Our toy chains want a low-priced novelty for the gift season: a small, round toy robot with a face, arms and feet that tumbles and dances when a child claps.
It is for children from three years up, who will play with it on the floor and on tables.

1. A clap wakes it. It then plays a tune, lights its eyes and feet, does whole somersaults forward and backward, and ends upright. There is no remote control.
2. One somersault takes 2.5 s at most.
3. It works on hard, level surfaces and stands by itself when idle. If it is knocked over, it should get up again.
4. It fits our gift box: at most 155 mm wide, 115 mm deep and 120 mm high, and 350 g with cells.
5. It runs on three AA cells (4.5 V, up to 14.5 mm across and 50.5 mm long). A parent changes them with a screwdriver, and no loose screw may come away.
6. It must pass EN 71-1: drops from 850 mm, a 90 N pull on anything that a child can grip, and a 0.34 N m twist. Children will hold the arms while it runs, and that must not break it.
7. We plan 200,000 a year, at no more than 2.50 dollars each from the factory, boxed, without cells.
8. We sell two colours and decide the split late, so as little as possible should differ between them.
9. The maker is a plastics moulder with hand assembly lines. A mould may have no more than two slides for a piece, and there is no ultrasonic welder.

---

**Turning over without lifting**

The somersault decides the layout, so I start there. A ball that rolls on its own skin, driven by a weight inside, is the cheapest tumbler. But this robot has feet, and anything that stands out below the skin stops the roll. Short arms that lever the body over would work with feet, but they lift the whole toy each time. At the 350 g limit and an arm of 58 mm that takes 0.35 × 9.81 × 0.058 = 0.20 N m, and the toy lands with a bump.

So I let the toy stand on its arms. Each arm ends in a wide rocker whose tread is an arc about the shoulder axis, radius 57.7 mm. One shaft through the ball's centre joins both arms. The ball turns between them, and the shaft stays at the same height. Nothing is lifted, so apart from friction the motor only has to start and stop the ball.

What holds the rockers upright is the arms' own weight. I estimate 48 g for the pair with covers, or 1,320 g mm about the shaft. At the end of the full tread, 34° from the middle, 1,320 × sin 34° = 740 g mm is all that pushes them back. The ball must therefore be balanced well inside that, and I aim for 100 g mm. The motor goes above the shaft, against the feet and cells. The front shell is 2.8 mm thick at the face and the rear shell 1.9 mm at the back, against the cells that lie there. This needs no ballast.

The feet must swing through under the shaft. The soles lie 53.6 mm below it, 4.1 mm off the floor. The toes are the furthest point, so the sole curves up from a flat heel at a radius of 65 mm and stays within 57 mm of the shaft. That leaves 0.7 mm to a hard floor.

**One motor, and a child holding the arms**

Two motors would let the arms drift out of step, and would add a second 17 g motor and gearbox. At 2.50 dollars I take one brushed size 130 motor: 10,000 rpm free and 4.5 mN m stalled at 4.5 V.

Getting up from a fall is the hardest move; I estimate 0.14 N m. A worm and wheel of the same ratio would be compact, but at about 30% efficiency a third of the stall torque gives 1.5 × 187 × 0.3 = 84 mN m. Four spur stages, 8:36, 10:36, 10:36 and 10:32, make 187:1. At 60% they give 0.17 N m, and I rate the joint at 0.16. The free speed is 10,000 / 187 = 54 rpm. The first three stages have module 0.5 and the last 0.6. The compound gears are acetal and run on 2 mm steel pins. One moulded case holds all three pins, and its lid centres the motor's nose.

With the arms held, the motor could build up 4.5 × 187 × 0.6 = 0.50 N m. On the last wheel's 9.6 mm pitch radius that is 52 N, or about 70 MPa at the tooth roots (5.5 mm face, form factor 0.22). That is about all that acetal bears, so the last wheel drives through a clutch. Six ridges with 45° ramps sit in the grooves of a dog, held by a spring: 3.2 N/mm × 7.2 mm = 23 N. At a mean radius of 5.8 mm the bare ramps give 0.13 N m, and 0.15 N m on the crests. With friction in the greased ramps, mesh and arbor I expect it to skip at 0.24 to 0.29 N m. The wheel slides on the dog's round arbor, because under torque it would jam on a hexagonal shaft.

**The shaft and the pull test**

A 90 N sideways pull in the middle of a rocker, 46.2 mm from the axis, bends the shoulder with 4.2 N m. The shaft is C45 hexagon bar, 4.5 mm across flats and 100 mm long, so it reaches through the shell's bearings into the arms. If it takes everything, it sees 4,160 / 9.5 = 440 MPa, which needs cold-drawn bar. A 4 mm hexagon would see over 600 MPa. Pulled at the tread, 57.7 mm out, even the 4.5 mm bar sees 5,190 / 9.5 = 550 MPa, about where cold-drawn C45 yields. What the hub takes off it has to be worked out before release, and so has the hub's own acetal end, which carries the arm alone beyond the shaft; whichever proves too weak gets thicker. The hexagon also carries the torque without pins or keys, and sawing is its only cutting.

An acetal hub is pressed on each end. It runs in the gearbox's bush (8.0 in 8.1 mm) and in a bore split between the shells (11.0 in 11.25 mm). Its 16 mm flange lies inside the shell, so the hub can't be pulled out of the ball even if the press fit slips. The flange also takes the end thrust before an arm can touch the ball.

**Shells, arms and colour**

At 200,000 a year every plastic piece that we make is injection moulded, mostly in ABS. The ball parts in the plane of the shaft. The gearbox with its hubs drops into the rear half, and four 2.6 mm screws and a lap joint close it. Sonic welding is not available, so soles, lenses, feet and shoulder covers are cemented. The feet also have a screw each.

The arm is the same from front to back, so one mould serves both sides. It uses its two slides for the mock screws at the elbow. Only the arms and their covers carry the second colour: two moulds, fitted near the end of the line.

**Face, sound and cells**

A green polycarbonate visor covers a dark mask with 28 holes. A translucent diffuser fills them with pips, lit by one LED behind each eye. The 28 mm speaker sits behind the mouth's slots. The microphone listens through a 1.6 mm hole in the back, in a rubber sleeve that keeps gear noise off it.

The three cells lie side by side across the back. Two posts at each plus end admit only a cell's pip. The door has two tongues and one M2.5 screw, which a nylon washer keeps in the door.

Fifteen wires run inside the ball and feet, and none crosses the shoulders. Two combs hold the rear half's leads off the shaft. Beyond them 100 mm is free, so that they are plugged in with the shells side by side. Only the two feet share a kind of plug.

**Order of work**

The clutch is stacked and staked first. One hub goes on the shaft, which goes into the case, followed by clutch, motor, gears, lid and second hub. The face is built into the front shell and the feet are added. Contacts, switch and microphone go into the rear shell, then the gearbox. The shells are closed and the arms screwed on. Each cover has a 3.2 mm hole through which a driver still reaches the arm's screw, so the arms come off and the ball opens for repair.

**Check against the brief**

1. Clap, tune, lights and somersaults both ways: provided for; clap range and upright finish to be tested. Timed turns fall short as the cells run down, so a stop at upright, from the tilt switch or another sensor, must be designed first.
2. Somersault in 2.5 s: to be tested. I plan 2.1 s and expect 1.3 s at best.
3. Standing and getting up: to be tested. The centre of mass lies about 4 mm under the shaft, so I expect it to right itself from a lean of 25 to 30°. Beyond that a tilt switch starts a getting-up move. On its side the shaft points toward the floor, and it isn't shown that the move still lifts the toy; if it doesn't, the shoulder covers must be reshaped so that it rolls off them.
4. Size: met, at about 140 × 101 × 108 mm against 155 × 115 × 120 mm. Mass: my target is 275 g with cells, but I estimate about 314 g for the pieces as drawn. Both are under 350 g; to be weighed.
5. Cells: met. The bay takes 14.5 × 50.5 mm, and the door's screw is captive.
6. EN 71-1: drop and pull to be tested, the shaft and the cemented feet first. The clutch should skip below 0.34 N m, but that rests on friction and grease. With the arms held, it limits the tooth roots to about 0.29 / 0.50 × 70 = 41 MPa; its wear from repeated skipping is to be tested.
7. Price: not costed. One motor, one arm mould and plain bearings serve it.
8. Colours: met; two kinds of piece change.
9. Slides and welding: met. No piece needs more than two slides, and nothing is welded.

The weak spots come with the layout. Round treads roll, so the toy will creep off on slopes over about 2°, and it rests leaning back 3 to 4°. With 0.7 mm under the toes it will drag on carpet. The light hold of the arms' weight means that the controller has to ramp every start.

design.py (build123d, millimetres) builds the pieces and their assembly, and ends with product, the parts list, where each made piece names the folder of its shop programs. Its other words: bodies: what moves as one, the first standing still; joins: how the copies of a body hold; joints: a tree, each at 0 in the pose drawn; flexible: thin and springy; couples: gears, screws, belts and cables; rocks: how it rocks; springs: their two ends; cables: drawn only; order: each copy with the way it comes from, and how far; show: about six seconds of the product at work; set: formed after fitting; yearly: how many are made in a year; spec: the ratings, loads, sizes and flows of such a product; turn: leaves its place by turning; drives: what moves each axis. Part 1 of 3:

FILE: design.py
"""Sound-activated tumbling toy robot: a ball that pitches over two rocker arms on one driven shaft."""

import functools
import math

from build123d import *


# Pieces of the body are drawn in the face frame: X to the right, Y up, Z out of the face.
# Arms and drive are drawn in the axle frame: X backward, Y up, Z along the shoulder shaft.
# Both have their origin at the ball's centre.
AXIS_H = 57.7  # shoulder axis above the floor: the toy stands on its treads, and the toes swing through just clear of the floor
DRAFT, LEAST_DRAFT, SHUT_OFF = 0.7, 0.55, 3  # the last where core and cavity shut on each other
FAR = 60  # beyond every piece of the body

# Ball
BALL_R = 50  # face and crown
BELLY_R = 49.5
FRAME_R = 50.6
FRONT_ROOM_R, REAR_ROOM_R = 47.2, 48.1  # the thicker face weighs against the cells
FLAT_X = 46.5  # shoulder flats
FLAT_WALL = 2.2  # bears the hub
HUB_BORE = 11.25
LIP_R = (47.22, 48.2)  # lap joint
LIP_H = 1.5
LIP_X = 42
PLAY = 0.1
# Outlines run down the right half; a third entry marks a sharp corner.
CHEEK = [(0, -26.2), (4, -26.7), (10.5, -28.4), (17.5, -29.7), (24, -29.3), (30.4, -26.9), (36, -21.4), (39.9, -14.3), (42.4, -6.7), (43.8, -0.5), (45.3, 3.4), (48, 5.6, 1), (55, 5.6, 1), (55, -55, 1), (0, -55)]
BACK_LINE = [(0, -35.5), (14, -35), (27, -33.5), (37, -28), (42.5, -17), (44.3, -6), (45.5, 2), (48, 5.6, 1), (55, 5.6, 1), (55, -55, 1), (0, -55)]
FRAME = [(0, 33.3), (7, 33), (14, 31.9), (21, 29.9), (27.8, 26.7), (33.1, 22.5), (37.1, 16.9), (39.4, 9.8), (39.3, 2.8), (37.4, -3.4), (34, -8.4), (28.5, -11.6), (22.3, -12.5), (15.9, -11.6), (9.3, -9.1), (4.3, -6.8), (0, -5.9)]
WINDOW = [(0, 25), (3.4, 25.6, 1), (14.7, 29.4, 1), (20.3, 28.3), (25.7, 26.2), (30.4, 22.8), (34.1, 18.2), (36.4, 13, 1), (33.5, 10.7, 1), (32.6, 2.1, 1), (34.6, -1.3, 1), (32, -5.6), (27.7, -8.4), (22.8, -9.1), (17.7, -8.3), (12.5, -6.4), (6.9, -4.1), (0, -2.9)]
CHEVRON = [(0, 29.1), (6, 29.9), (0, 27.9), (-6, 29.9)]
TEMPLE_MARK = [(37, 10.2), (35, 9.2), (34.3, 2.4), (35.1, 2.4), (35.8, 8.2), (37, 8.9)]
MARK_DEEP = 0.3
MOUTH = [(-7.7, -10.6, 1), (-2, -12.4), (2, -11.4), (4.4, -8.7, 1), (6.8, -11), (7.5, -15.4), (5.6, -20.6), (0.3, -23), (-4.2, -21), (-6.9, -16)]
TONGUE = [(-0.5, -15.3, 1), (1.2, -13.7), (3.8, -13.2), (5.6, -15.6), (4.4, -19.6), (0.3, -21.7), (-3.7, -19.8), (-5.3, -16.2), (-3.2, -14.5)]
MOUTH_SLOTS = [((-3.9, -16.8), (-0.3, -16.9), (4.1, -14.9)), ((-3.2, -18.6), (0, -18.6), (4, -16.7)), ((-0.8, -20.3), (1.1, -19.9), (2.9, -19))]
MOUTH_SLOT_W = 0.8
GRILLE_AT, GRILLE_D, GRILLE_WALL = (0, -17.5), 13, 1.5  # the wall is thin behind the slots
BROW_DOTS = [(14.8, 36.2), (24.4, 33.3)]
BROW_PAD = (3.7, 3.2)
BROW_DOT = (1.8, 1.6)
BROW_BAR = 2
BROW_BOW = 0.5
RELIEF, RELIEF_Z = 0.5, 20  # height of the figures on the face, and the plane that they are drawn from
CHIN_BARS = [(-34.8, 8.6, 2.2), (-38.5, 11.6, 2)]  # height, length, width
RIDGE_X = 25
RIDGE_RING = 41.7
RIDGE_R = 2.6
RIDGE_RUN = {1: 29, -1: 40}  # degrees from the top, forward and backward
SCOOP = [(14.2, 40), (9.4, 49.5), (0, 50.4)]  # foot, shoulder and crest of its section
SCOOP_NOSE = [(24.6, 43), (20.6, 51)]  # its front face, as (Z, Y)
SCOOP_TAIL = [(0, 50.5), (-13, 46.6)]
CROWN_BLEND = 1.2  # at the feet of the scoop and the ridges
LOUVRE_Y = (44, 48.7)
LOUVRE_HALF = (8.2, 6.8)
LOUVRE_Z = 22.7
LOUVRES = 3

# Visor and eyes
VISOR_R, VISOR_GAP = 50.3, 0.25
VISOR_SEAT_R = 49.3  # the rebate behind the window
VISOR_FLANGE, FLANGE_TIP, GATE_ROOM = 1.1, 37.1, 0.4
WINDOW_Z = (26, 52)
MASK_R, MASK_BACK_R = 47.9, 45.2
MASK_WALL = 1.5
EYE_START = (5.5, 10)
EYE_PITCH = (2.8, 2.4)
EYE_ROWS = [(0, 1, 6, 7), (1, 2, 5, 6), (2, 3, 4, 5), (3, 4)]
EYE_DOTS = [(s * (EYE_START[0] + k * EYE_PITCH[0]), EYE_START[1] + row * EYE_PITCH[1]) for s in (1, -1) for row, ks in enumerate(EYE_ROWS) for k in ks]
DOT_D, DOT_HOLE = 1.15, 1.45
LIGHT_BOX, LIGHT_CORNER = (-27, 27, 8, 19.3), 1.5
DIFFUSER_WALL = 1.1
DIFFUSER_LEGS = [(s * 24, 16.5) for s in (1, -1)]
MASK_SCREWS = [(0, 30.8), (24, -14.7), (-24, -14.7)]
MASK_SEAT_Z = 30.4
EYE_BOARD_Z = 28
EYE_BOARD, EYE_CORNER = (-28, 28, 0.5, 20.5), 1.5
EYE_SCREWS = [(s * 23.5, 4) for s in (1, -1)]
EYE_PLUG = (12, 4)
EYE_LEDS = [(s * (EYE_START[0] + 3.5 * EYE_PITCH[0]), EYE_START[1] + 1.5 * EYE_PITCH[1]) for s in (1, -1)]
BOARD_T = 1.6

# Screws and bosses
BIG_SCREW, BIG_PILOT, BIG_CLEAR, BIG_BOSS = (2.6, 8), 2.1, 2.9, 5.2
SMALL_SCREW, SMALL_PILOT, SMALL_CLEAR, SMALL_BOSS = (2, 6), 1.6, 2.3, 4.2
PILOT_DEEP = 7.5
SHELL_SCREWS = [(s * x, y) for x, y in ((27, 32), (37, -21)) for s in (1, -1)]
WELL_Z = 6  # the wells of the rear shell reach so far into the front one
WELL_D = 5.6
WALL = 1.3
SEAT_T = 1.6  # under a screw's head
BOSS_RIB, BOSS_ROOT = 1.2, 40
SCOOP_CORE = ((-6.5, 6.5, 38, 50), 18.5)  # outline and depth

# Main board, speaker, microphone and switch
MAIN_AT, MAIN_BOARD_Z = (0, -26), 17
MAIN_BOARD, MAIN_CORNER = (-24, 24, -12.5, 12.5), 5
MAIN_HOLES = [(s * 21, 0) for s in (1, -1)]
MAIN_SCREWS = [(x, MAIN_AT[1] + y) for x, y in MAIN_HOLES]
# Each socket's place on the board, its turn, and the span of its outer pins. Only the two feet share a kind of plug.
MAIN_PLUGS = {
    "supply": ((-11.9, -8), 0, 2.5),
    "motor": ((-3.5, -8.6), 0, 2),
    "microphone": ((12.4, -9), 180, 1.25),
    "speaker": ((20.4, 6.6), 90, 2.5),
    "eyes": ((-10, 9.4), 0, 3.75),
    "left foot": ((-19, -8.2), 0, 1.5),
    "right foot": ((19, -8.2), 0, 1.5),
}
SPEAKER_AT = (0, -21.5, 30.5)
SPEAKER_D, SPEAKER_LUGS = 28, (30, 150, 235, 305)
MIC_AT = (-16, 25.5, -32)
MIC_SLEEVE = (8, 3.6)
MIC_HOLE, MIC_SQUEEZE = 1.6, 0.4
SWITCH_AT = (0, 35.5, -20)
SWITCH = (12.7, 6.9, 8)
SWITCH_LEVER = (4, 3, 5)
SWITCH_TRAVEL = 4
SWITCH_PITCH = 4.7
SWITCH_DISH, DISH_CORNER = (-18, 18, 31.6, FAR), 5  # a fingertip fits on either side of the lever, which stays inside the ball's curve
COMB_Y, COMB_H = (16, -23), 3  # two combs on the bay's floor keep the leads off the shaft
COMB_SLOTS, COMB_SLOT_W = {"microphone": 6, "supply": 8.4, "motor": 10.8}, 1.1

# Battery bay for three IEC LR6 (AA) cells
CELL_D, CELL_L = 14.3, 50.3  # the bay takes up to 14.5 x 50.5, and the fingers still press at 49.5
CELL_PITCH = 14.7
CELL_Y = [-18 + k * CELL_PITCH for k in range(3)]
BAY_Z = -13.3  # floor
CELL_Z = BAY_Z - CELL_D / 2 - 0.05
BAY = (-27.4, 27.4, CELL_Y[0] - 7.6, CELL_Y[2] + 7.6)
DOOR = (-28.5, 28.5, BAY[2] - 1.1, BAY[3] + 1.1)
DOOR_CORNER = 2
DOOR_R, LEDGE_R = 48.5, 48.25  # inside of the door, and its ledge
DOOR_GAP, DOOR_Z = 0.3, -20
DIVIDER = (36, 1.3, 4)  # length, thickness, height
RIBBON_X, RIBBON_W, RIBBON_T, RIBBON_TAIL = 12, 10, 0.2, 30  # it lies under the cells, and a pull at its tail lifts them out
FLOOR_SINK = 0.25  # of the ribbon's groove and the signs
SIGN_X, SIGN = 20.5, (4, 1)  # plus and minus under each cell's ends
PIP_GUARD, PIP_GUARD_H = (24.1, 26, 3.2, 6.2), 9.5  # two posts admit a cell's pip; a flat end stops 0.25 short of the plus finger
DOOR_SCREW = (0, 25)
DOOR_SCREW_SIZE = (2.5, 6)
DOOR_CUP_D = 8
DOOR_CUP_Z, DOOR_CUP_T = -37, 2
DOOR_RIB_X, DOOR_RIB_GAP = 14, 0.5
TONGUE_X, TONGUE_W, TONGUE_L = 11, 6, 2.5
TONGUE_Z, TONGUE_END = -30, -45
INSERT_D, INSERT_L = 3.5, 4  # the body, in the hole that it is sold for; the knurl stands proud of that and melts into the wall
RETAINER = (4, 0.4)  # a washer that keeps the screw in the door
STRIP_T = 0.35  # contacts
STRIP_R = 4 * STRIP_T
CONTACT_H, CONTACT_AT = 17, 6.4  # top, and where a finger meets its cell, above the bay's floor
CONTACT_BAR = 2.2
FINGER_FREE = 6
FINGER_W, FINGER_GAP, FINGER_TIP, FINGER_TURN = 4.5, 1, 1.2, 50
LEG_W, TAG_W, TAG_L, TAG_SLOT = 3, 1.8, 2.5, 1.1
TAG_DROP = 0.1  # the tag's fold wraps the edge of its slot
LEG_X = FINGER_W / 2 + FINGER_GAP + TAG_W / 2  # from the cell's axis
CONTACTS = [(1, CELL_Y[:2]), (-1, CELL_Y[1:]), (-1, CELL_Y[:1]), (1, CELL_Y[2:])]  # end of the bay, and the cells that each touches
GUIDE_H, GUIDE_SLOT, GUIDE_LIP = 6, 0.6, 1  # each contact slides down between two slotted ribs
GUIDE_OVER, GUIDE_BESIDE = 0.8, 1.6  # how far a rib reaches over the contact's edge, and beside it

# Feet, in the product's directions about the ball's centre
FOOT_X = 23.5
SHOE = [(-56, -38.1, 14.5, 15.7), (-50, -37.9, 14, 15.4), (-45, -37.8, 13, 15), (-41.5, -37.6, 12, 14.3), (-38.3, -37, 10, 12.9), (-35.4, -34.8, 7, 10.8), (-33, -31, 3, 8.3), (-31.3, -25.8, -2, 5.6)]  # z, toe, heel, half width
SHOE_FULL = 3.5
SHOE_WALL = 1.3
SOLE_Z, SOLE_R, SOLE_FLAT_Y, SOLE_T = -53.6, 65, -1.7, 1.2  # the toe curves up from the flat heel, and stays within 57 of the shaft
WELT_H, WELT_R, WELT_PROUD = 4.2, 81, 0.45
TOE_TAB = (4.6, 2.8, -41.2, -38.7)  # half widths below and above, and their heights
TOE_BUTTON = (4.4, 1.2, -40.5)
LENS_HALF, LENS_SILL, LENS_BACK, LENS_CORNER = 8.4, -38.1, -20, 2
LENS_HOOK, HOOK_Z = (-4, 4, -35.1, -33.9), -42.3  # hangs behind the toe's wall, so that the belly traps the lens
TICKS = [(9.7, -23.5, 3), (10.4, -26, 2.2), (11.1, -27.5, 1.6)]  # across, along, length
FOOT_SCREW = (28, -33.5)
TAB_W, TAB_T = 6.4, 2
FOOT_WIRES = (20.5, -1.6)
PLUG_HOLE, WIRE_NOTCH = (5.4, 4.2), 2.8  # the lamp's plug passes the shoe; its wires lie in a notch of the shell's rim
SOLE_PEGS = (-13, 6)
PEG_D, PEG_L = 2.4, 5
FOOT_LED = (-26, -43.3)
LED_FLANGE = 3.8

# Arms
ARM_IN = 47
ARM_MID = 57.3
PLATE_R, PLATE_T = 14.5, 2
SPAR, SPAR_T, SPAR_TOP = [(6.2, -14.6), (4.4, 10)], 2.4, 60.5  # from inside the elbow's barrel past the hub
ARM_BOSS = 13.2
ROCKER_R = (37, 55.4)
ROCKER_HALF = (12.5, 8.7)
ROCKER_TIP, ROCKER_NOSE = 38.5, 37.8  # degrees below the level of the axis
NOSE_R, TIP_R, RIM_R = 7.5, 0.9, 0.5
ROCKER_WALL = 1.7
WEB_T = 1.4
RIB_T, RIB_SUNK = 1, 0.7
ROCKER_RIBS = [((25.3, -28.5), (35, -42.5)), ((19.7, -32), (29, -46.5)), ((0, -38.5), (11, -54.5)), ((0, -46), (6.3, -55))]
ROCKER_HOOPS = (44, 49.5)
TREAD_W, TREAD_CREST, TREAD_RUN, TREAD_END = 6, 3, 34, 44
ELBOW_Y, ELBOW_R, ELBOW_HALF = -21.3, 7.6, 10
ELBOW_END, ELBOW_END_R, ELBOW_BLEND = 13.6, 4.3, 1.2
ELBOW_SINK_R, ELBOW_SINK = 3.3, 0.6
ELBOW_SLOT = (1.6, 0.6, 45)  # width, depth and slant
SINK_LOW_Y, SINK_LOW = -23.2, 0.2  # the sink is shallow where the rocker's tip hides it from the slide
ELBOW_POCKET = (8.4, 5.7)
NECK_HALF, NECK_Y = 9.8, (-12.9, -13.45)
STRUT = [(4.6, -25), (13, -36)]
STRUT_HALF = 8
STRUT_POCKET = [(0.6, -27.8), (4.2, -27.8), (10, -35.4), (0.6, -36.6)]
DISC_R, DISC_H, DISC_BLEND = 17.5, 4.4, 1.5
COVER = [(16.4, 47.4, 3.6), (15.2, 50.9, 7), (12.8, 55.1, 10.2), (9.3, 58.9, 12.3), (4.7, 61.8, 13.5), (0, 63.5, 13.7), (-7, 64.8, 13.1), (-12, 64.8, 12.1), (-15.5, 64.2, 11.2), (-19, 62.8, 10)]  # Y, crest, half width
COVER_BASE = 44
COVER_FULL = 2.4
COVER_WALL = 1.5
SHIELD = [(0, 19, 1), (9.6, 19, 1), (9.6, 13, 1), (8.8, 7.5), (7.2, 2), (4.8, -2.8), (0, -5.6)]
PATCH = (5, 2.6, 11.2)
KNOB_D, KNOB_TOP, KNOB_HOLE = 7, 65.8, 3.2  # a 3 mm driver reaches the arm's screw, whose head can't get out
COVER_PEGS = [(0, -8.6), (0, 8.6)]
SOCKET_TOP = 54

# Drive: 187:1; all of it. The motor lies above the shaft and weighs against the feet and the cells.
MESHES = [(0.5, 8, 36), (0.5, 10, 36), (0.5, 10, 36), (0.6, 10, 32)]  # module, pinion and wheel, from the motor to the shaft
PRESSURE, BACKLASH = 20, 0.07
PINION_FORM, WHEEL_FORM = (0.45, 0.88, 1.35), (-0.25, 1.1, 1.25)  # shift, addendum, dedendum; contact ratio over 1.15 with all play taken up
TRAIN = [(12.72, 180), (11.6, 86), (11.6, 53), (11.1, 150)]  # centre distance and direction, from the shaft to the motor
STAGES = [(-17.7, -15.2), (-14.5, -12), (-11.3, -7.8), (-7.1, -1.6)]  # faces of the four wheels
PINION_OVER = 0.4
MOTOR_PINION = (3.6, 5.5, 4.4)  # length of its teeth, its whole length, and its hub
PIN_D, PIN_L, PIN_Z = 2, 22, -20.5
GEAR_BORE, GEAR_RIM, GEAR_WEB = 2.08, 2, 1.4
PINION_FOOT = 13  # diameter of the boss that a pinion stands on, in modules
PIN_BOSS, PIN_HOLE, SPACER_D = 4.6, 2.06, 3.9
END_PLAY = 0.2
LID_Z, FLOOR_Z = -18.5, -0.1
CHAMBER_R, CASE_WALL, SPIGOT = 10.7, 1.1, (0.9, 1.5)
CASE_SCREWS = [(-6.4, -11.3), (-23.4, 6.3), (-4, 33.6)]
CLUTCH_ROOM = 15.4
MOTOR_D, MOTOR_FLATS, MOTOR_L, MOTOR_Z = 20.1, 15.1, 25, -8.9  # size 130
MOTOR_SHAFT, MOTOR_SHAFT_L, MOTOR_BOSS, MOTOR_TAGS = 2, 9, (6.1, 1.6), 6.6
MOTOR_PLAY, NOSE_SEAT, NOSE_OPEN = 0.25, 6.14, 62  # end play; the seat of its nose, and the half angle that this leaves to the first gear
SHAFT_AF, SHAFT_L = 4.5, 100
PRESS, PIN_PRESS, PINION_PRESS = 0.08, 0.03, 0.04  # hexagons and a knurl carry the torque
CLUTCH_D, CLUTCH_TEETH = 13, 6
CLUTCH_TOOTH = (2.5, 0.9, 0.8)  # root, crest, height: ramps of 45 degrees
DOG_T, DOG_GRIP, DOG_SLIP, ARBOR_D = 2.2, 6, 0.05, 7.8  # the dog slides on the shaft, between the lid's stand and the end of the case's cup
STAND_D, STAND_OPEN = (8.6, 10.8), 52  # inside and outside; the half angle that it leaves to the third gear
CLUTCH_WEB, GEAR_HUB = 1.8, (10.2, 5.5)
WASHER, STAKE = (8, 14, 1), (10, 1.25)  # DIN 988, and the head that is staked over it
SPRING_D, SPRING_WIRE, SPRING_FITTED, SPRING_FREE, SPRING_COILS = 13, 1.2, 16.8, 24, 4  # 23 N, 26 N on the crests: greased, it skips at 0.24 to 0.29 N m
BUSH_D, BUSH_BORE, BUSH_END, BUSH_LAND = 10.6, 8.1, 23.5, 2.8
HUB_Z, HUB_GRIP = (18.5, 57), 8  # each hub is pressed on until the shaft's end meets the floor of its socket
HUB_INNER, HUB_OUTER, HUB_KEY = 8, 11, 9  # its journals in the gearbox and in the shell, and the arm's hexagon
HUB_FLANGE, HUB_FLOAT = (16, 1.4), 0.25  # the flanges take the shaft's thrust before an arm can touch the ball
CRADLE_X, CRADLE_Y = 16.6, (31.5, 37)
FORK_T, FORK_ARM, FORK_TIP = 1.5, 2.5, 3
PAD_AT, PAD_L = (-10, 16.5), 10


def polar(r, degrees, about=(0, 0)):
    return about[0] + r * math.cos(math.radians(degrees)), about[1] + r * math.sin(math.radians(degrees))


AXLES = [(0, 0)]  # shaft, third, second and first gear, motor
for step in TRAIN:
    AXLES.append(polar(*step, AXLES[-1]))
MOTOR_PLACE = Location(AXLES[4], TRAIN[3][1] - 90)  # a flat of the can looks at the first gear
CLUTCH_Z = STAGES[3][0] + DOG_T  # where the output gear bears on the dog
SPRING_Z = CLUTCH_Z + CLUTCH_WEB
STAKE_Z = SPRING_Z + SPRING_FITTED + WASHER[2]
CUP_Z = STAKE_Z + STAKE[1] + END_PLAY
HUB_SHOULDER = FLAT_X - FLAT_WALL - HUB_FLOAT

CENTRE = Pos(0, 0, AXIS_H)
FACE = CENTRE * Plane.XZ.location
AXLE = CENTRE * Plane.YZ.location
OTHER_AXLE = Rot(0, 0, 180) * AXLE
AXLE_TO_FACE = FACE.inverse() * AXLE


def ball(r, side=1):
    """A sphere with its poles on the shoulder axis and its seam away from the face (side 1) or the back (-1)."""
    return Solid.make_sphere(r, Plane((0, 0, 0), (0, 0, -side), (1, 0, 0)))


def prism(sketch, z0, z1, draft=0.0):
    """The sketch, laid at z0 and drawn to z1; with draft it narrows on the way."""
    solids = []
    for face in sketch.faces():
        face, high = face if face.normal_at().Z > 0 else -face, (0, 0, abs(z1 - z0))
        solid = Solid.extrude_taper(face, high, draft) if draft else Solid.extrude(face, high)
        solids.append((solid if z1 > z0 else solid.mirror(Plane.XY)).moved(Pos(0, 0, z0)))
    return solids[0] if len(solids) == 1 else Part(solids)


def growth(z0, z1, draft=DRAFT):
    return abs(z1 - z0) * math.tan(math.radians(draft))


def post(d, at, tip, root, draft=DRAFT):
    """A boss or core pin along Z: d across at its tip, and wider toward its root."""
    plane = Plane((*at[:2], tip), (1, 0, 0), (0, 0, root - tip))
    return Solid.make_cone(d / 2, d / 2 + growth(tip, root, draft), abs(root - tip), plane) if draft else Solid.make_cylinder(d / 2, abs(root - tip), plane)


def lead_in(d, at, mouth, way, size=0.3):
    """The chamfer at the mouth of a hole that runs along way."""
    return Solid.make_cone(d / 2 + size, d / 2 - size, 2 * size, Plane((*at[:2], mouth), (1, 0, 0), (0, 0, way)))


def pilot(d, at, mouth, end):
    """The drafted hole for a tapping screw, with its lead-in."""
    return [post(d + 0.05 - 2 * growth(mouth, end, LEAST_DRAFT), at, end, mouth, LEAST_DRAFT), lead_in(d, at, mouth, math.copysign(1, end - mouth))]


def panel(span, corner=0.0, grow=0.0):
    """A rectangle (x0, x1, y0, y1) with round corners."""
    x0, x1, y0, y1 = span
    with BuildSketch() as sketch:
        with Locations(((x0 + x1) / 2, (y0 + y1) / 2)):
            Rectangle(abs(x1 - x0) + 2 * grow, abs(y1 - y0) + 2 * grow)
        if corner:
            fillet(sketch.vertices(), corner + grow)
    return sketch.sketch


def around(at, wide, high):
    return at[0] - wide / 2, at[0] + wide / 2, at[1] - high / 2, at[1] + high / 2


def block(span, tip, root, corner=0.0, grow=0.0, draft=DRAFT):
    """A rib, wall or pocket along Z: span at its tip, and wider toward its root."""
    return prism(panel(span, corner, grow + growth(tip, root, draft)), root, tip, draft)


def tie(a, b, thick, tip, root):
    """A straight rib from a to b."""
    run = Vector(b) - Vector(a)
    return block((0, run.length, -thick / 2, thick / 2), tip, root, draft=LEAST_DRAFT).moved(Location(a, math.degrees(math.atan2(run.Y, run.X))))


def polygon(points):
    clockwise = sum(a[0] * b[1] - b[0] * a[1] for a, b in zip(points, points[1:] + points[:1])) < 0
    return Face(Wire.make_polygon(points[::-1] if clockwise else points))


def whole(half):
    """Both halves of an outline that is given from the middle line round to the middle line."""
    return half + [(-p[0], *p[1:]) for p in half[::-1] if p[0]]


def outline(points, grow=0.0):
    """A face inside a clockwise curve through the points, smooth between its corners; grow moves the curve outward."""
    spots, moved = [Vector(*p[:2]) for p in points], []
    for before, spot, after in zip(spots[-1:] + spots, spots, spots[1:] + spots[:1]):
        a, b = (Vector(-v.Y, v.X).normalized() for v in (spot - before, after - spot))
        moved.append(spot + (a + b) * (grow / (1 + a.dot(b))))
    corners = [k for k, p in enumerate(points) if len(p) > 2]
    if not corners:
        return Face(Wire([Edge.make_spline(moved, periodic=True)]))
    runs = [(moved + moved)[a : b + 1] for a, b in zip(corners, corners[1:] + [corners[0] + len(points)])]
    straight = lambda run: len(run) < 4 and all((p - run[0]).cross(run[-1] - run[0]).length < 1e-6 for p in run)
    return Face(Wire([Edge.make_line(run[0], run[-1]) if straight(run) else Edge.make_spline(run) for run in runs]))


def drafted(points, grow, tip, root, draft=1.0):
    """A curved outline drawn along Z: its size at tip, and wider toward root."""
    return Solid.make_loft([outline(points, grow + g).outer_wire().moved(Pos(0, 0, z)) for z, g in ((tip, 0), (root, growth(tip, root, draft)))], ruled=True)


def oval(plane, a, b, full):
    """A closed section with half axes a and b: an ellipse if full is 2."""
    bent = lambda v: math.copysign(abs(v) ** (2 / full), v)
    turns = [math.pi * (k + 0.5) / 10 for k in range(20)]
    points = [plane.from_local_coords((a * bent(math.sin(t)), b * bent(math.cos(t)))) for t in turns]
    return Wire([Edge.make_spline(points, periodic=True)])


def normals(profile):
    """Unit normals to the right of an open chain of points."""
    runs = [Vector(profile[min(k + 1, len(profile) - 1)]) - Vector(profile[max(k - 1, 0)]) for k in range(len(profile))]
    return [Vector(v.Y, -v.X).normalized() for v in runs]


def raised(sketch, r):
    """A figure of the face that stands out to the radius r."""
    return prism(sketch, RELIEF_Z, FAR) & ball(r)


def sunk(sketch, r):
    """What is cut away to sink a figure of the face to the radius r."""
    return prism(sketch, RELIEF_Z, FAR) - ball(r)


def along_x(points, half=FAR):
    """A profile of (Z, Y) points, drawn along X."""
    return Solid.extrude(polygon([(-half, y, z) for z, y in points]), (2 * half, 0, 0))


def hexagon(flats):
    return polygon([polar(flats / math.sqrt(3), 60 * k) for k in range(6)])


def hex_lead_in(flats, mouth, way, size=0.4):
    """The chamfer at the mouth of a hexagonal socket that runs along way."""
    return prism(hexagon(flats + 2 * size), mouth, mouth + 2 * size * way, 45)


def both(shape):
    return [shape, shape.mirror(Plane.YZ)]


def between_flats(x, side):
    """The half of all space on that side of the seam, between the drafted shoulder flats."""
    top = x - growth(0, FAR)
    return Solid.extrude(polygon([(-x, -FAR, 0), (x, -FAR, 0), (top, -FAR, side * FAR), (-top, -FAR, side * FAR)]), (0, 2 * FAR, 0))


def ridge(side):
    """One of the two beads that run over the crown."""
    run, lean = RIDGE_RUN[side], Axis((0, 0, 0), (side, 0, 0))
    with BuildPart() as bead:
        with BuildSketch(Plane.XY.rotated((-5 * side, 0, 0))):
            with Locations((RIDGE_X, RIDGE_RING)):
                add(Face(Wire.make_circle(RIDGE_R)), rotation=-90)
        revolve(axis=lean, revolution_arc=run + 5)
        add(Solid.make_sphere(RIDGE_R, Plane((RIDGE_X, RIDGE_RING, 0), (0, -1, 0), (0, 0, side)), angle1=0).rotate(lean, run))
    return bead.part


def scoop(side):
    """The raised vent on the crown, and its tail on the back."""
    foot, shoulder, crest = SCOOP
    with BuildSketch() as section:
        with BuildLine():
            Polyline((-shoulder[0], shoulder[1]), (-foot[0], foot[1]), foot, shoulder)
            ThreePointArc(shoulder, crest, (-shoulder[0], shoulder[1]))
        make_face()
        fillet(section.vertices().group_by(Axis.Y)[-1], 3)
    with BuildPart() as hood:
        (z0, y0), (z1, y1) = SCOOP_NOSE if side > 0 else SCOOP_TAIL
        add(prism(section.sketch, 0, z0 + 3 if side > 0 else z1, 0.9))
        across = Plane((0, y0, z0), (1, 0, 0), (0, z0 - z1, y1 - y0))
        split(bisect_by=across, keep=Keep.BOTTOM)
        if side > 0:
            fillet(hood.faces().sort_by(Axis((0, 0, 0), across.z_dir))[-1].edges().filter_by(lambda e: e.center().Y > foot[1] + 1), 1)
    return hood.part


def louvres():
    """The recess in the scoop's nose; its floor falls back in steps."""
    (low, high), (wide, narrow) = LOUVRE_Y, LOUVRE_HALF
    pitch, steps = (high - low) / LOUVRES, [(FAR / 2, low - 1), (LOUVRE_Z, low - 1)]
    for k in range(LOUVRES):
        z, y = LOUVRE_Z - k * pitch / 2, low + k * pitch
        steps += [(z - 0.3, y + 0.1), (z + 0.2, y + 0.5), (z - 0.1, y + pitch - 0.2)]
    steps += [(steps[-1][0], high + 1), (FAR / 2, high + 1)]
    mouth = whole([(0, high), (narrow, high - 0.6, 1), (wide, low, 1), (0, low)])
    return prism(outline(mouth), 15, 28) & along_x(steps)


def brow():
    """A bar between two round pads, each with a dimple."""
    a, b = BROW_DOTS
    with BuildSketch() as bone:
        SlotArc(Edge.make_three_point_arc(a, ((a[0] + b[0]) / 2, (a[1] + b[1]) / 2 + BROW_BOW), b), BROW_BAR)
        with Locations(a, b):
            Ellipse(BROW_PAD[0] / 2, BROW_PAD[1] / 2)
    with BuildSketch() as dots:
        with Locations(a, b):
            Ellipse(BROW_DOT[0] / 2, BROW_DOT[1] / 2)
    return raised(bone.sketch, BALL_R + RELIEF), sunk(dots.sketch, BALL_R - RELIEF)


def mouth_slots():
    with BuildSketch() as slots:
        for arc in MOUTH_SLOTS:
            SlotArc(Edge.make_three_point_arc(*arc), MOUTH_SLOT_W)
    return prism(slots.sketch, 40, FAR)


def grille_recess(grow=0.0):
    return post(GRILLE_D + 2 * grow, GRILLE_AT, BALL_R, 40) & ball(BALL_R - GRILLE_WALL + grow)


def visor_flange(grow=0.0, tip=FLANGE_TIP):
    """The outline of the visor's flange and of the mask, behind the window; its tips are cut flat for the gates."""
    return drafted(whole(WINDOW), VISOR_FLANGE + grow, 50, 15) & block((-tip, tip, -FAR, FAR), 50, 15, grow=grow - growth(50, 28))


def visor_rebate(grow=0.0):
    return visor_flange(1.5 * PLAY + grow, FLANGE_TIP + GATE_ROOM) & ball(VISOR_SEAT_R + grow)


@functools.cache
def skin(side):
    """The outside of the front (side 1) or the rear half of the ball, as one solid."""
    with BuildPart() as half:
        add(ball(BALL_R, side))
        add([*both(ridge(side)), scoop(side)])
        add(between_flats(FLAT_X, side), mode=Mode.INTERSECT)
        on_crown = lambda edge: all(abs((edge @ t).length - BALL_R) < 0.01 for t in (0, 0.5, 1)) and (edge @ 0.5).Y > FRAME[0][1] and abs((edge @ 0.5).Z) > PLAY
        fillet(half.edges().filter_by(on_crown), CROWN_BLEND)
        add(prism(outline(whole(CHEEK if side > 0 else BACK_LINE)), -side, side * FAR) - ball(BELLY_R, side), mode=Mode.SUBTRACT)
        if side > 0:
            add(raised(outline(whole(FRAME)), FRAME_R))
            pads, dimples = brow()
            add(both(pads))
            for y, long, wide in CHIN_BARS:
                add(raised(panel(around((0, y), long, wide), wide / 2 - 0.1), BELLY_R + RELIEF - PLAY))
            add([louvres(), *both(dimples)], mode=Mode.SUBTRACT)
            for mark in (polygon(CHEVRON), *both(polygon(TEMPLE_MARK))):
                add(sunk(mark, FRAME_R - MARK_DEEP), mode=Mode.SUBTRACT)
            add(sunk(outline(MOUTH) - outline(TONGUE), BALL_R - MARK_DEEP), mode=Mode.SUBTRACT)
    return half.part


def room(side, grow=0.0):
    return ball((FRONT_ROOM_R if side > 0 else REAR_ROOM_R) + grow, side) & between_flats(FLAT_X - FLAT_WALL + grow, side)


def hub_bore(reach=FAR):
    return Solid.make_cylinder(HUB_BORE / 2, 2 * reach, Plane((-reach, 0, 0), (0, 1, 0), (1, 0, 0)))


def height(at, r=FRONT_ROOM_R):
    """Z of a sphere over a point."""
    return math.sqrt(r**2 - at[0] ** 2 - at[1] ** 2)


def outward(at, thick, tip, root):
    """A rib that ties a boss to the nearest wall."""
    way = math.degrees(math.atan2(at[1], at[0]))
    return tie(at, polar(BALL_R, way), thick, tip, root)


def foot_notches():
    """Notches in the front shell's rim for each foot's tab and wires."""
    x, y = FOOT_SCREW
    tab = block((x - TAB_W / 2, x + TAB_W / 2, -FAR, y - 1), TAB_T + PLAY, -LIP_H - 1, grow=2 * PLAY)
    tab += block((x - TAB_W / 2, x + TAB_W / 2, -FAR, y - 3), TAB_T + 2.5 * PLAY, 0, grow=2 * PLAY)
    wires = block(around((FOOT_WIRES[0], -44), WIRE_NOTCH, 10), WIRE_NOTCH / 2 - FOOT_WIRES[1], -LIP_H - 1)
    return both(tab) + both(wires)


def cradles():
    """Two ribs of the front shell that press on the gearbox, one on its chamber and one on the motor's cup."""
    ribs = []
    for side, shape in ((-1, chamber(CASE_WALL + PLAY)), (1, motor_outline(CASE_WALL + 2 * PLAY).moved(MOTOR_PLACE))):
        rib = block(around((side * CRADLE_X, sum(CRADLE_Y) / 2), 1.1, CRADLE_Y[1] - CRADLE_Y[0]), -AXLES[4][0], 45)
        ribs.append((rib - prism(shape, -FAR, FAR).moved(AXLE_TO_FACE)).solids().sort_by(Axis.Z)[-1])
    return ribs


@functools.cache
def make_front_shell():
    x, y, z = SPEAKER_AT
    with BuildPart() as hollow:
        add(room(1))
        add(post(2 * FRONT_ROOM_R - 1, (0, 0), SCOOP_CORE[1], 0) & block(*SCOOP_CORE, 0, 2))  # cores out the scoop
        for at in SHELL_SCREWS:
            add([post(BIG_BOSS, at, WELL_Z, BOSS_ROOT), outward(at, BOSS_RIB, WELL_Z + 1, BOSS_ROOT)], mode=Mode.SUBTRACT)
        for side in (1, -1):
            at = (side * FOOT_SCREW[0], FOOT_SCREW[1])
            add([post(BIG_BOSS, at, TAB_T + PLAY, BOSS_ROOT), outward(at, BOSS_RIB, TAB_T + 1, BOSS_ROOT)], mode=Mode.SUBTRACT)
        for at in MAIN_SCREWS:
            add([post(SMALL_BOSS, at, MAIN_BOARD_Z, BOSS_ROOT), outward(at, BOSS_RIB, MAIN_BOARD_Z + 2, BOSS_ROOT)], mode=Mode.SUBTRACT)
        add([post(SMALL_BOSS, at, MASK_SEAT_Z, 48) for at in MASK_SCREWS], mode=Mode.SUBTRACT)
        add(post(SPEAKER_D + 0.4, (x, y), z, 50) - post(SPEAKER_D - 2.6, (x, y), 50, z - 1), mode=Mode.SUBTRACT)  # speaker seat
        for way in SPEAKER_LUGS:
            add(tie(polar(SPEAKER_D / 2 + 0.15, way, (x, y)), polar(SPEAKER_D / 2 + 1.5, way, (x, y)), 2, z - 2, 50), mode=Mode.SUBTRACT)
        add(cradles(), mode=Mode.SUBTRACT)
        add([grille_recess(), visor_rebate()])
    with BuildPart() as lip:
        with BuildSketch():
            Circle(LIP_R[1])
            Circle(LIP_R[0], mode=Mode.SUBTRACT)
            Rectangle(2 * LIP_X, 2 * FAR, mode=Mode.INTERSECT)
        extrude(amount=-LIP_H)
    with BuildPart() as shell:
        add(skin(1))
        add(hollow.part, mode=Mode.SUBTRACT)
        add(lip.part)
        add([drafted(whole(WINDOW), 0, *WINDOW_Z), mouth_slots(), hub_bore(), *foot_notches()], mode=Mode.SUBTRACT)
        pilots = [(BIG_PILOT, at, WELL_Z, height(at) - 1.5) for at in SHELL_SCREWS]
        pilots += [(BIG_PILOT, (side * FOOT_SCREW[0], FOOT_SCREW[1]), TAB_T + PLAY, height(FOOT_SCREW) - 2) for side in (1, -1)]
        pilots += [(SMALL_PILOT, at, MAIN_BOARD_Z, MAIN_BOARD_Z + PILOT_DEEP + 2) for at in MAIN_SCREWS]
        pilots += [(SMALL_PILOT, at, MASK_SEAT_Z, MASK_SEAT_Z + 5.3) for at in MASK_SCREWS]
        for d, at, mouth, end in pilots:
            add(pilot(d, at, mouth, end), mode=Mode.SUBTRACT)
    return shell.part


def door_outline(grow=0.0):
    with BuildSketch() as sketch:
        add(panel(DOOR, DOOR_CORNER, grow))
        add(panel(around((0, DOOR_SCREW[1] - DOOR_CUP_D / 2), DOOR_CUP_D + 2, 2 * DOOR_CUP_D + 1.2), DOOR_CUP_D / 2, grow))
    return sketch.sketch


def tag_places(cells):
    return cells[0] - LEG_X, cells[-1] + LEG_X


def signs():
    """Plus and minus in the bay's floor, at the ends of each cell."""
    with BuildSketch() as marks:
        for k, y in enumerate(CELL_Y):
            with Locations((SIGN_X, y), (-SIGN_X, y)):
                Rectangle(*SIGN, rotation=90)
            with Locations(((-1) ** k * SIGN_X, y)):
                Rectangle(*SIGN)
    return prism(marks.sketch, BAY_Z - 1, BAY_Z + FLOOR_SINK)


def pip_guards():
    x0, x1, y0, y1 = PIP_GUARD
    return [block(((-1) ** k * x0, (-1) ** k * x1, y + side * y0, y + side * y1), BAY_Z - PIP_GUARD_H, BAY_Z, draft=LEAST_DRAFT) for k, y in enumerate(CELL_Y) for side in (1, -1)]


def contact_guides():
    """Slotted ribs on the bay's ends, which take both edges of each contact and keep it upright."""
    face, back, edge = BAY[1] - GUIDE_SLOT, BAY[1] + WALL / 2, LEG_X - TAG_W / 2 + LEG_W
    with BuildPart() as guides:
        for end, cells in CONTACTS:
            low, high = cells[0] - edge, cells[-1] + edge
            for y, side in ((low, -1), (high, 1)):
                add(block((end * (face - GUIDE_LIP), end * back, y - side * GUIDE_OVER, y + side * GUIDE_BESIDE), BAY_Z - GUIDE_H, BAY_Z))
            add(block((end * face, end * FAR, low - 2 * PLAY, high + 2 * PLAY), BAY_Z, BAY_Z - GUIDE_H), mode=Mode.SUBTRACT)
    return guides.part


def switch_dish(grow=0.0):
    return block(SWITCH_DISH, SWITCH_AT[2] - SWITCH[2] - WALL + grow, -FAR, DISH_CORNER, grow)


def rear_hollows():
    """What opens to the back: bay, door recess, screw wells and the switch's dish."""
    groove = (RIBBON_X - RIBBON_W / 2 - 0.3, RIBBON_X + RIBBON_W / 2 + 0.3)
    with BuildPart() as bay:
        add(block(BAY, BAY_Z, -FAR))
        for y in CELL_Y[:2]:  # ribs part the cells, and stop short of the ribbon
            add(block((-DIVIDER[0] / 2, groove[0] - 1, *around((0, y + CELL_PITCH / 2), *DIVIDER[:2])[2:]), BAY_Z - DIVIDER[2], BAY_Z), mode=Mode.SUBTRACT)
        add(pip_guards(), mode=Mode.SUBTRACT)
        add(contact_guides(), mode=Mode.SUBTRACT)
        add([block((*groove, BAY[2] + 1, CELL_Y[2] + 3), BAY_Z + FLOOR_SINK, BAY_Z - 1, draft=0), signs()])
        add(prism(door_outline(DOOR_GAP + growth(DOOR_Z, -FAR)), -FAR, DOOR_Z, DRAFT) - ball(LEDGE_R, -1))
        add(post(DOOR_CUP_D + 2 * DOOR_GAP + 0.2, DOOR_SCREW, DOOR_CUP_Z, -FAR))
        add(both(block(around((TONGUE_X, BAY[2]), TONGUE_W, 2 * WALL), TONGUE_Z, -FAR, grow=DOOR_GAP, draft=SHUT_OFF)))  # notches for the door's tongues
    wells = [post(WELL_D, at, WELL_Z - SEAT_T, -FAR, LEAST_DRAFT) for at in SHELL_SCREWS]
    return [bay.part, switch_dish(), *wells]


def tongue_pockets():
    """Room under the skin for the door's tongues."""
    span = lambda side: (side * TONGUE_X - TONGUE_W / 2 - DOOR_GAP, side * TONGUE_X + TONGUE_W / 2 + DOOR_GAP, DOOR[2] - TONGUE_L - 1, DOOR[2] - DOOR_GAP + 0.15)
    return [block(span(side), TONGUE_END, TONGUE_Z, grow=-growth(TONGUE_END, TONGUE_Z)) & ball(REAR_ROOM_R + 0.05, -1) for side in (1, -1)]


def saddles():
    """Forks on the bay's floor that take the gearbox's two bushes, and a pad behind its upper end."""
    forks, half = [], BUSH_D / 2 + PLAY + growth(CUP_Z, BUSH_END)
    for x in (LID_Z - CASE_WALL - 1, CUP_Z + CASE_WALL + 1):
        with BuildPart() as fork:
            add(block(around((x, 0), FORK_T, 2 * (half + FORK_ARM)), FORK_TIP, BAY_Z + 1))
            add(Solid.make_cylinder(half, 4, Plane((x - 2, 0, 0), (0, 1, 0), (1, 0, 0))), mode=Mode.SUBTRACT)
            add(along_x([(0, -half), (0, half), (4, half + 0.4), (4, -half - 0.4)]), mode=Mode.SUBTRACT)
        forks.append(fork.part)
    pad = block(around(PAD_AT, PAD_L, FORK_T), 0, BAY_Z + 1) - prism(chamber(CASE_WALL + PLAY), -FAR, FAR).moved(AXLE_TO_FACE)
    return [*forks, pad]


def comb(y):
    """A rib on the bay's floor, with a slot that grips each pair of leads."""
    floor, slots = BAY_Z + WALL, list(COMB_SLOTS.values())
    with BuildPart() as rib:
        add(block((slots[0] - 2, slots[-1] + 2, y - WALL / 2, y + WALL / 2), floor + COMB_H, floor - 0.5))
        add([block(around((x, y), COMB_SLOT_W, 4), floor, floor + COMB_H) for x in slots], mode=Mode.SUBTRACT)
    return rib.part


@functools.cache
def make_rear_shell():
    switch_top = SWITCH_AT[2] - SWITCH[2]
    insert_z = DOOR_CUP_Z + WALL
    with BuildPart() as hollow:
        add(room(-1))
        add(block(BAY, BAY_Z + WALL, -FAR, 0.1, WALL), mode=Mode.SUBTRACT)
        add(prism(door_outline(DOOR_GAP + WALL + growth(DOOR_Z, -FAR)), -FAR, DOOR_Z, DRAFT) - ball(LEDGE_R - WALL, -1), mode=Mode.SUBTRACT)  # the door's ledge
        add([post(DOOR_CUP_D + 0.7 + 2 * WALL, DOOR_SCREW, insert_z, -FAR), post(2 * INSERT_D, DOOR_SCREW, insert_z + INSERT_L, insert_z - 1)], mode=Mode.SUBTRACT)
        add(block(around(SWITCH_AT, *SWITCH[:2]), switch_top + 5, -FAR, 0.1, WALL + 0.2), mode=Mode.SUBTRACT)
        add(switch_dish(WALL), mode=Mode.SUBTRACT)
        add(post(MIC_SLEEVE[0] + 3, MIC_AT, MIC_AT[2] + MIC_SLEEVE[1] + 0.6, -FAR), mode=Mode.SUBTRACT)
        add([outward(at, WALL, -LIP_H - 1, -BOSS_ROOT) for at in SHELL_SCREWS], mode=Mode.SUBTRACT)
    with BuildPart() as shell:
        add(skin(-1))
        add(hollow.part, mode=Mode.SUBTRACT)
        add([post(WELL_D + 2 * WALL, at, WELL_Z, -BOSS_ROOT, LEAST_DRAFT) & ball(REAR_ROOM_R + 0.6, -1) for at in SHELL_SCREWS])
        add(saddles() + [comb(y) for y in COMB_Y])
        rebate = post(2 * (LIP_R[1] + PLAY), (0, 0), -LIP_H - 0.2, 0, 0) - post(2 * (LIP_R[0] - PLAY), (0, 0), -2, 0, 0)
        add(rebate & block((-LIP_X - 0.3, LIP_X + 0.3, -FAR, FAR), -2, 0), mode=Mode.SUBTRACT)
        add([*rear_hollows(), hub_bore()], mode=Mode.SUBTRACT)
        add(tongue_pockets(), mode=Mode.SUBTRACT)
        add([post(BIG_CLEAR, at, WELL_Z - 2, WELL_Z, 0) for at in SHELL_SCREWS], mode=Mode.SUBTRACT)
        add([post(DOOR_SCREW_SIZE[0] + 0.3, DOOR_SCREW, DOOR_CUP_Z - 1, insert_z, 0), post(INSERT_D - PRESS, DOOR_SCREW, insert_z, insert_z + INSERT_L, 0)], mode=Mode.SUBTRACT)
        add(block(around(SWITCH_AT, *SWITCH[:2]), switch_top, switch_top + 8, grow=0.03), mode=Mode.SUBTRACT)
        add(block(around(SWITCH_AT, SWITCH_LEVER[0] + SWITCH_TRAVEL + 1, SWITCH_LEVER[1] + 1), switch_top - 2, switch_top + 1, draft=0), mode=Mode.SUBTRACT)
        add(post(MIC_SLEEVE[0] - MIC_SQUEEZE, MIC_AT, MIC_AT[2], MIC_AT[2] + 6), mode=Mode.SUBTRACT)
        add([post(MIC_SLEEVE[0] - 2, MIC_AT, -45, MIC_AT[2] + 1) & ball(REAR_ROOM_R, -1), post(MIC_HOLE, MIC_AT, -45, MIC_AT[2], 0)], mode=Mode.SUBTRACT)
        for end, cells in CONTACTS:
            for y in tag_places(cells):
                add(block(around((end * (BAY[1] - TAG_SLOT / 2), y), TAG_SLOT, TAG_W + 2 * PLAY), BAY_Z - 0.5, BAY_Z + WALL + 0.5, draft=0), mode=Mode.SUBTRACT)
    return shell.part


@functools.cache
def make_battery_door():
    with BuildPart() as door:
        add(prism(door_outline(growth(DOOR_Z, -FAR)), -FAR, DOOR_Z, DRAFT) & ball(BALL_R, -1))
        with BuildPart(mode=Mode.SUBTRACT):
            add(ball(DOOR_R, -1))
            add(post(DOOR_CUP_D, DOOR_SCREW, DOOR_CUP_Z, -FAR), mode=Mode.SUBTRACT)
            for side in (1, -1):  # ribs that keep the cells down
                add(block((side * DOOR_RIB_X - 0.5, side * DOOR_RIB_X + 0.5, CELL_Y[0] - 3, CELL_Y[2] + 3), CELL_Z - CELL_D / 2 - DOOR_RIB_GAP, -FAR, draft=LEAST_DRAFT), mode=Mode.SUBTRACT)
        for side in (1, -1):
            x0, x1 = side * TONGUE_X - TONGUE_W / 2, side * TONGUE_X + TONGUE_W / 2
            stem = block((x0, x1, DOOR[2] - 0.05, DOOR[2] + 1.4), TONGUE_Z + 5, TONGUE_END, draft=0) & ball(DOOR_R + 0.8, -1)
            toe = block((x0, x1, DOOR[2] - TONGUE_L, DOOR[2] + 1), TONGUE_Z + 5, TONGUE_END, draft=0) & ball(REAR_ROOM_R - 0.25, -1)
            add([stem - ball(REAR_ROOM_R - SEAT_T, -1), toe - ball(REAR_ROOM_R - SEAT_T, -1)])
        add([post(WELL_D, DOOR_SCREW, DOOR_CUP_Z - DOOR_CUP_T, -FAR), post(DOOR_SCREW_SIZE[0] + 0.3, DOOR_SCREW, DOOR_CUP_Z, DOOR_CUP_Z - DOOR_CUP_T, 0)], mode=Mode.SUBTRACT)
        add(post(RETAINER[0] + 0.3, DOOR_SCREW, DOOR_CUP_Z - RETAINER[1] - 0.2, DOOR_CUP_Z), mode=Mode.SUBTRACT)
    return door.part


@functools.cache
def make_visor():
    with BuildPart() as visor:
        add(drafted(whole(WINDOW), -VISOR_GAP, *WINDOW_Z[::-1], 0.6) & ball(VISOR_R))
        add(visor_flange() & ball(VISOR_SEAT_R - 0.03))
        add(ball(MASK_R), mode=Mode.SUBTRACT)
    return visor.part


def mask_cups():
    return [post(SMALL_BOSS + 0.3, at, MASK_SEAT_Z, 50) for at in MASK_SCREWS]

@functools.cache
def make_eye_mask():
    with BuildPart() as mask:
        add(visor_flange())
        add([block(around((x, y - math.copysign(3, y)), SMALL_BOSS + 1, 6), 50, 15) for x, y in MASK_SCREWS])
        add(ball(MASK_BACK_R), mode=Mode.SUBTRACT)
        add(block(LIGHT_BOX, EYE_BOARD_Z, 50, LIGHT_CORNER, 1.3) - block(LIGHT_BOX, 50, EYE_BOARD_Z - 1, LIGHT_CORNER, -PLAY))
        add([post(SMALL_BOSS, at, EYE_BOARD_Z, 50) for at in EYE_SCREWS])
        add([tie(at, (at[0], LIGHT_BOX[2] - 0.5), 1.6, EYE_BOARD_Z, 50) for at in EYE_SCREWS])
        add([post(SMALL_BOSS + 2.6, at, MASK_SEAT_Z - MASK_WALL, 50) for at in MASK_SCREWS])
        add(ball(FRONT_ROOM_R - PLAY) + (visor_flange() & ball(MASK_R - 0.03)), mode=Mode.INTERSECT)
        add(mask_cups(), mode=Mode.SUBTRACT)
        add([post(SMALL_CLEAR, at, MASK_SEAT_Z - 2, MASK_SEAT_Z + 1, 0) for at in MASK_SCREWS], mode=Mode.SUBTRACT)
        add([post(DOT_HOLE, at, height(at, MASK_BACK_R) - 1, 50, LEAST_DRAFT) for at in EYE_DOTS], mode=Mode.SUBTRACT)
        for at in EYE_SCREWS:
            add(pilot(SMALL_PILOT, at, EYE_BOARD_Z, EYE_BOARD_Z + PILOT_DEEP + 2), mode=Mode.SUBTRACT)
    return mask.part


@functools.cache
def make_diffuser():
    """A frosted plate behind the mask; its pips stand through the mask and are the dots of the eyes."""
    front, tips = MASK_BACK_R - 0.05, MASK_R - PLAY
    with BuildPart() as plate:
        add(block(LIGHT_BOX, 25, 50, LIGHT_CORNER, -0.25, 0) & ball(front))
        add([post(DOT_D, at, height((math.hypot(*at) + DOT_D / 2, 0), tips), 28, LEAST_DRAFT) for at in EYE_DOTS])
        with BuildPart(mode=Mode.SUBTRACT):
            add(ball(front - DIFFUSER_WALL))
            add([post(PEG_D - 0.4, at, EYE_BOARD_Z + 2 * PLAY, 45) for at in DIFFUSER_LEGS], mode=Mode.SUBTRACT)
    return plate.part


@functools.cache
def shoe(inset=0.0):
    """The left shoe's body, or one that lies inset inside it."""
    sections = []
    for (z, toe, heel, half), n in zip(SHOE, normals([(row[3], row[0]) for row in SHOE])):
        lean = inset * n.X
        sections.append(oval(Plane((FOOT_X, (toe + heel) / 2, z - inset * n.Y)), half - lean, (heel - toe) / 2 - lean, SHOE_FULL))
    return Solid.make_loft(sections)


def above_sole(lift, curve=SOLE_R):
    """All that lies more than lift above the underside of the soles."""
    r, z = curve - lift, curve + SOLE_Z
    with BuildPart() as space:
        with BuildSketch(Plane.YZ):
            with BuildLine():
                toe = CenterArc((SOLE_FLAT_Y, z), r, 220, 50)
                Polyline(toe @ 1, (FAR, z - r), (FAR, 0), ((toe @ 0).X, 0), toe @ 0)
            make_face()
        extrude(amount=2 * FAR, both=True)
    return space.part


def belly(gap):
    """The ball as the foot meets it; behind the seam it runs straight on, so that the rear shell slides off."""
    r = BELLY_R + gap
    with BuildPart() as body:
        with BuildSketch(Plane.YZ):
            with BuildLine():
                CenterArc((0, 0), r, 90, 90)
                Polyline((-r, 0), (FAR, 0), (FAR, r), (0, r))
            make_face()
        revolve(axis=Axis.Y)
    return body.part


def lens_notch(gap=0.0):
    """The opening in the top of the shoe that the lens fills."""
    half, sill, top = LENS_HALF - gap, LENS_SILL + gap, -25
    with BuildPart() as notch:
        with BuildSketch(Plane.XZ):
            with Locations((FOOT_X, (sill + top) / 2)):
                Trapezoid(2 * (half + growth(sill, top, 4)), top - sill, 86, rotation=180)
            fillet(vertices().group_by(Axis.Y)[0], LENS_CORNER - gap)
        extrude(amount=FAR)
        split(bisect_by=Plane((0, LENS_BACK - gap, sill), (1, 0, 0), (0, 1, -0.07)), keep=Keep.BOTTOM)
    return notch.part


def shoe_room():
    return shoe(SHOE_WALL) - belly(SHOE_WALL + 0.05)


@functools.cache
def make_left_foot():
    x, z = FOOT_SCREW
    low, high, z0, z1 = TOE_TAB
    with BuildPart() as welt_zone:
        add(block((0, FAR, -FAR, FAR), -FAR, -30, draft=0) - above_sole(WELT_H, WELT_R))
        with BuildSketch(Plane.XZ.offset(30)):
            Polygon((FOOT_X - low, z0 - 5), (FOOT_X + low, z0 - 5), (FOOT_X + low, z0), (FOOT_X + high, z1), (FOOT_X - high, z1), (FOOT_X - low, z0), align=None)
        extrude(amount=20)
    with BuildPart() as hollow:
        add(shoe_room())
        add([post(PEG_D + 2.2, (FOOT_X, y), SOLE_Z + SOLE_T + 2, -35) for y in SOLE_PEGS], mode=Mode.SUBTRACT)
    with BuildPart() as tab:  # goes up through the shell's rim
        with BuildSketch(Plane.XZ):
            with Locations((x, z)):
                Circle(TAB_W / 2 + PLAY)
                Rectangle(TAB_W + 1, 11, align=(Align.CENTER, Align.MAX))
        extrude(amount=TAB_T + 1, both=True)
        add(block(around((x, -PLAY - TAB_T / 2), TAB_W, TAB_T), z + 4, z - 12, grow=-growth(0, 5, LEAST_DRAFT), draft=LEAST_DRAFT), mode=Mode.INTERSECT)
        add(belly(0.7), mode=Mode.INTERSECT)
        add(tab_hole(), mode=Mode.SUBTRACT)
    with BuildPart() as foot:
        add(shoe())
        add(shoe(-WELT_PROUD) & welt_zone.part)
        wide, high, z = TOE_BUTTON
        add(shoe(-WELT_PROUD - 0.2) & prism(panel(around((FOOT_X, z), wide, high), 0.4), 30, FAR).moved(Plane.XZ.location))
        add(above_sole(SOLE_T), mode=Mode.INTERSECT)
        add(belly(0.05), mode=Mode.SUBTRACT)
        for across, y, long in TICKS:
            add(block(around((FOOT_X + across, y), 0.4, long), -41, -30, draft=0) - shoe(MARK_DEEP), mode=Mode.SUBTRACT)
        add(hollow.part, mode=Mode.SUBTRACT)
        add([lens_notch(), block(around(FOOT_WIRES, *PLUG_HOLE), -49, -40, 0.6, draft=0)], mode=Mode.SUBTRACT)
        add([post(PEG_D, (FOOT_X, y), SOLE_Z + SOLE_T + PEG_L + 2, SOLE_Z, LEAST_DRAFT) for y in SOLE_PEGS], mode=Mode.SUBTRACT)
        add(tab.part)
    return foot.part


def tab_hole(reach=3):
    return Solid.make_cylinder(BIG_CLEAR / 2, reach + TAB_T + PLAY, Plane((FOOT_SCREW[0], -TAB_T - PLAY, FOOT_SCREW[1]), z_dir=(0, 1, 0)))


@functools.cache
def make_right_foot():
    with BuildPart() as foot:
        add(make_left_foot())
        mirror(about=Plane.YZ, mode=Mode.REPLACE)
    return foot.part


@functools.cache
def make_left_foot_lens():
    x0, x1, y0, y1 = LENS_HOOK
    root = block((FOOT_X + x0, FOOT_X + x1, -FAR, y1), HOOK_Z, -25)
    with BuildPart() as lens:
        add(shoe(0.15))
        add(lens_notch(PLAY), mode=Mode.INTERSECT)
        add([belly(0.1), shoe_room() - root], mode=Mode.SUBTRACT)
        add(block((FOOT_X + x0, FOOT_X + x1, y0, y1), HOOK_Z, LENS_SILL + PLAY))
    return lens.part


@functools.cache
def make_right_foot_lens():
    with BuildPart() as lens:
        add(make_left_foot_lens())
        mirror(about=Plane.YZ, mode=Mode.REPLACE)
    return lens.part


@functools.cache
def make_sole():
    _, toe, heel, half = SHOE[1]
    y, z = FOOT_LED
    with BuildPart() as sole:
        add(prism(Face(oval(Plane((0, (toe + heel) / 2, 0)), half - 0.4, (heel - toe) / 2 - 0.4, SHOE_FULL)), -FAR, -40))
        with BuildPart(mode=Mode.SUBTRACT):
            add(above_sole(SOLE_T))
            add([post(PEG_D - PLAY, (0, at), SOLE_Z + SOLE_T + PEG_L + 1, -FAR) for at in SOLE_PEGS], mode=Mode.SUBTRACT)
            add(post(LED_FLANGE + 2.2, (0, y), z + 1.5, -FAR), mode=Mode.SUBTRACT)
        add(above_sole(0), mode=Mode.INTERSECT)
        add(post(LED_FLANGE + 0.06, (0, y), z, z + 2), mode=Mode.SUBTRACT)
        add(block(around((0, y), 10, 1.8), -FAR + 5, z + 2) & above_sole(SOLE_T + 0.2), mode=Mode.SUBTRACT)  # slot for its leads
    return sole.part


def rocker_outline(inset=0.0):
    """A ring sector about the shoulder axis, with round noses."""
    tip, nose = polar(ROCKER_R[0], -ROCKER_TIP), polar(ROCKER_R[1], -ROCKER_NOSE)
    with BuildSketch() as sector:
        with BuildLine():
            for (x, y), r in zip((tip, nose), ROCKER_R):
                ThreePointArc((x, y), (0, -r), (-x, y))
            for side in (1, -1):
                Line((side * tip[0], tip[1]), (side * nose[0], nose[1]))
        make_face()
        fillet(sector.vertices().group_by(Axis.Y)[0], NOSE_R)
        if inset:
            offset(amount=-inset, kind=Kind.INTERSECTION)
        fillet(sector.vertices().group_by(Axis.Y)[-1], 0.6 if inset else TIP_R)
    return sector.sketch


def rocker_taper(sunk=0.0):
    """The rocker narrows from its inner arc to its tread."""
    slope = (ROCKER_HALF[0] - ROCKER_HALF[1]) / (ROCKER_R[1] - ROCKER_R[0])
    ends = [(r, ROCKER_HALF[0] - sunk - slope * (r - ROCKER_R[0])) for r in (ROCKER_R[0] - 2, ROCKER_R[1] + 3)]
    section = polygon([(0, r, ARM_MID + h) for r, h in ends] + [(0, r, ARM_MID - h) for r, h in ends[::-1]])
    return Solid.revolve(section, 360, Axis.Z)


def rocker_pockets():
    """The pockets on the rocker's outer side, between its ribs."""
    floor, top = ARM_MID + WEB_T / 2, ARM_MID + ROCKER_HALF[0] + 0.5
    with BuildPart() as ribs:
        for radius in ROCKER_HOOPS:
            hoop = post(2 * radius + RIB_T, (0, 0), top, floor - 1) - post(2 * radius - RIB_T - 0.3, (0, 0), floor - 1, top)
            add(both(hoop & prism(polygon([*ROCKER_RIBS[1], *ROCKER_RIBS[2][::-1]]), floor - 1, top)))
        for a, b in ROCKER_RIBS:
            add(both(tie(a, b, RIB_T, top, floor - 1)))
        add(rocker_taper(RIB_SUNK), mode=Mode.INTERSECT)
    return prism(rocker_outline(ROCKER_WALL), top, floor, DRAFT) - ribs.part


def elbow():
    """The barrel at the elbow, with its coned ends."""
    half = [(ELBOW_END, 0), (ELBOW_END, ELBOW_END_R), (ELBOW_HALF, ELBOW_R)]
    section = polygon([(x, ELBOW_Y - r, ARM_MID) for x, r in half + [(-x, r) for x, r in half[::-1]]])
    section = section.fillet_2d(ELBOW_BLEND, section.vertices().filter_by_position(Axis.Y, -FAR, ELBOW_Y - 1))
    return Solid.revolve(section, 360, Axis((0, ELBOW_Y, ARM_MID), (1, 0, 0)))


def elbow_sink():
    """The mock screw in one end of the barrel: a round sink with a slot."""
    wide, deep, slant = ELBOW_SLOT
    with BuildPart() as sink:
        add(post(2 * ELBOW_SINK_R - 0.4, (0, 0), -ELBOW_SINK, 1, 15))
        with Locations(Rot(0, 0, slant)):
            Box(2 * ELBOW_SINK_R - 0.8, wide, 2 * (ELBOW_SINK + deep))
        split(bisect_by=Plane((0, SINK_LOW_Y - ELBOW_Y, -SINK_LOW), z_dir=(0, 1, 1)))
        add(post(2 * ELBOW_SINK_R, (0, 0), -SINK_LOW, 1, 15))
    return sink.part.moved(Plane((ELBOW_END, ELBOW_Y, ARM_MID), (0, 0, -1), (1, 0, 0)).location)


def hub_key(gap=0.0):
    """The hexagon on the hub's outer end. Like the shaft's it is the same at every sixth of a turn, so the hubs can't be pressed on out of step."""
    return prism(hexagon(HUB_KEY + gap), ARM_IN - PLAY, HUB_Z[1], LEAST_DRAFT)
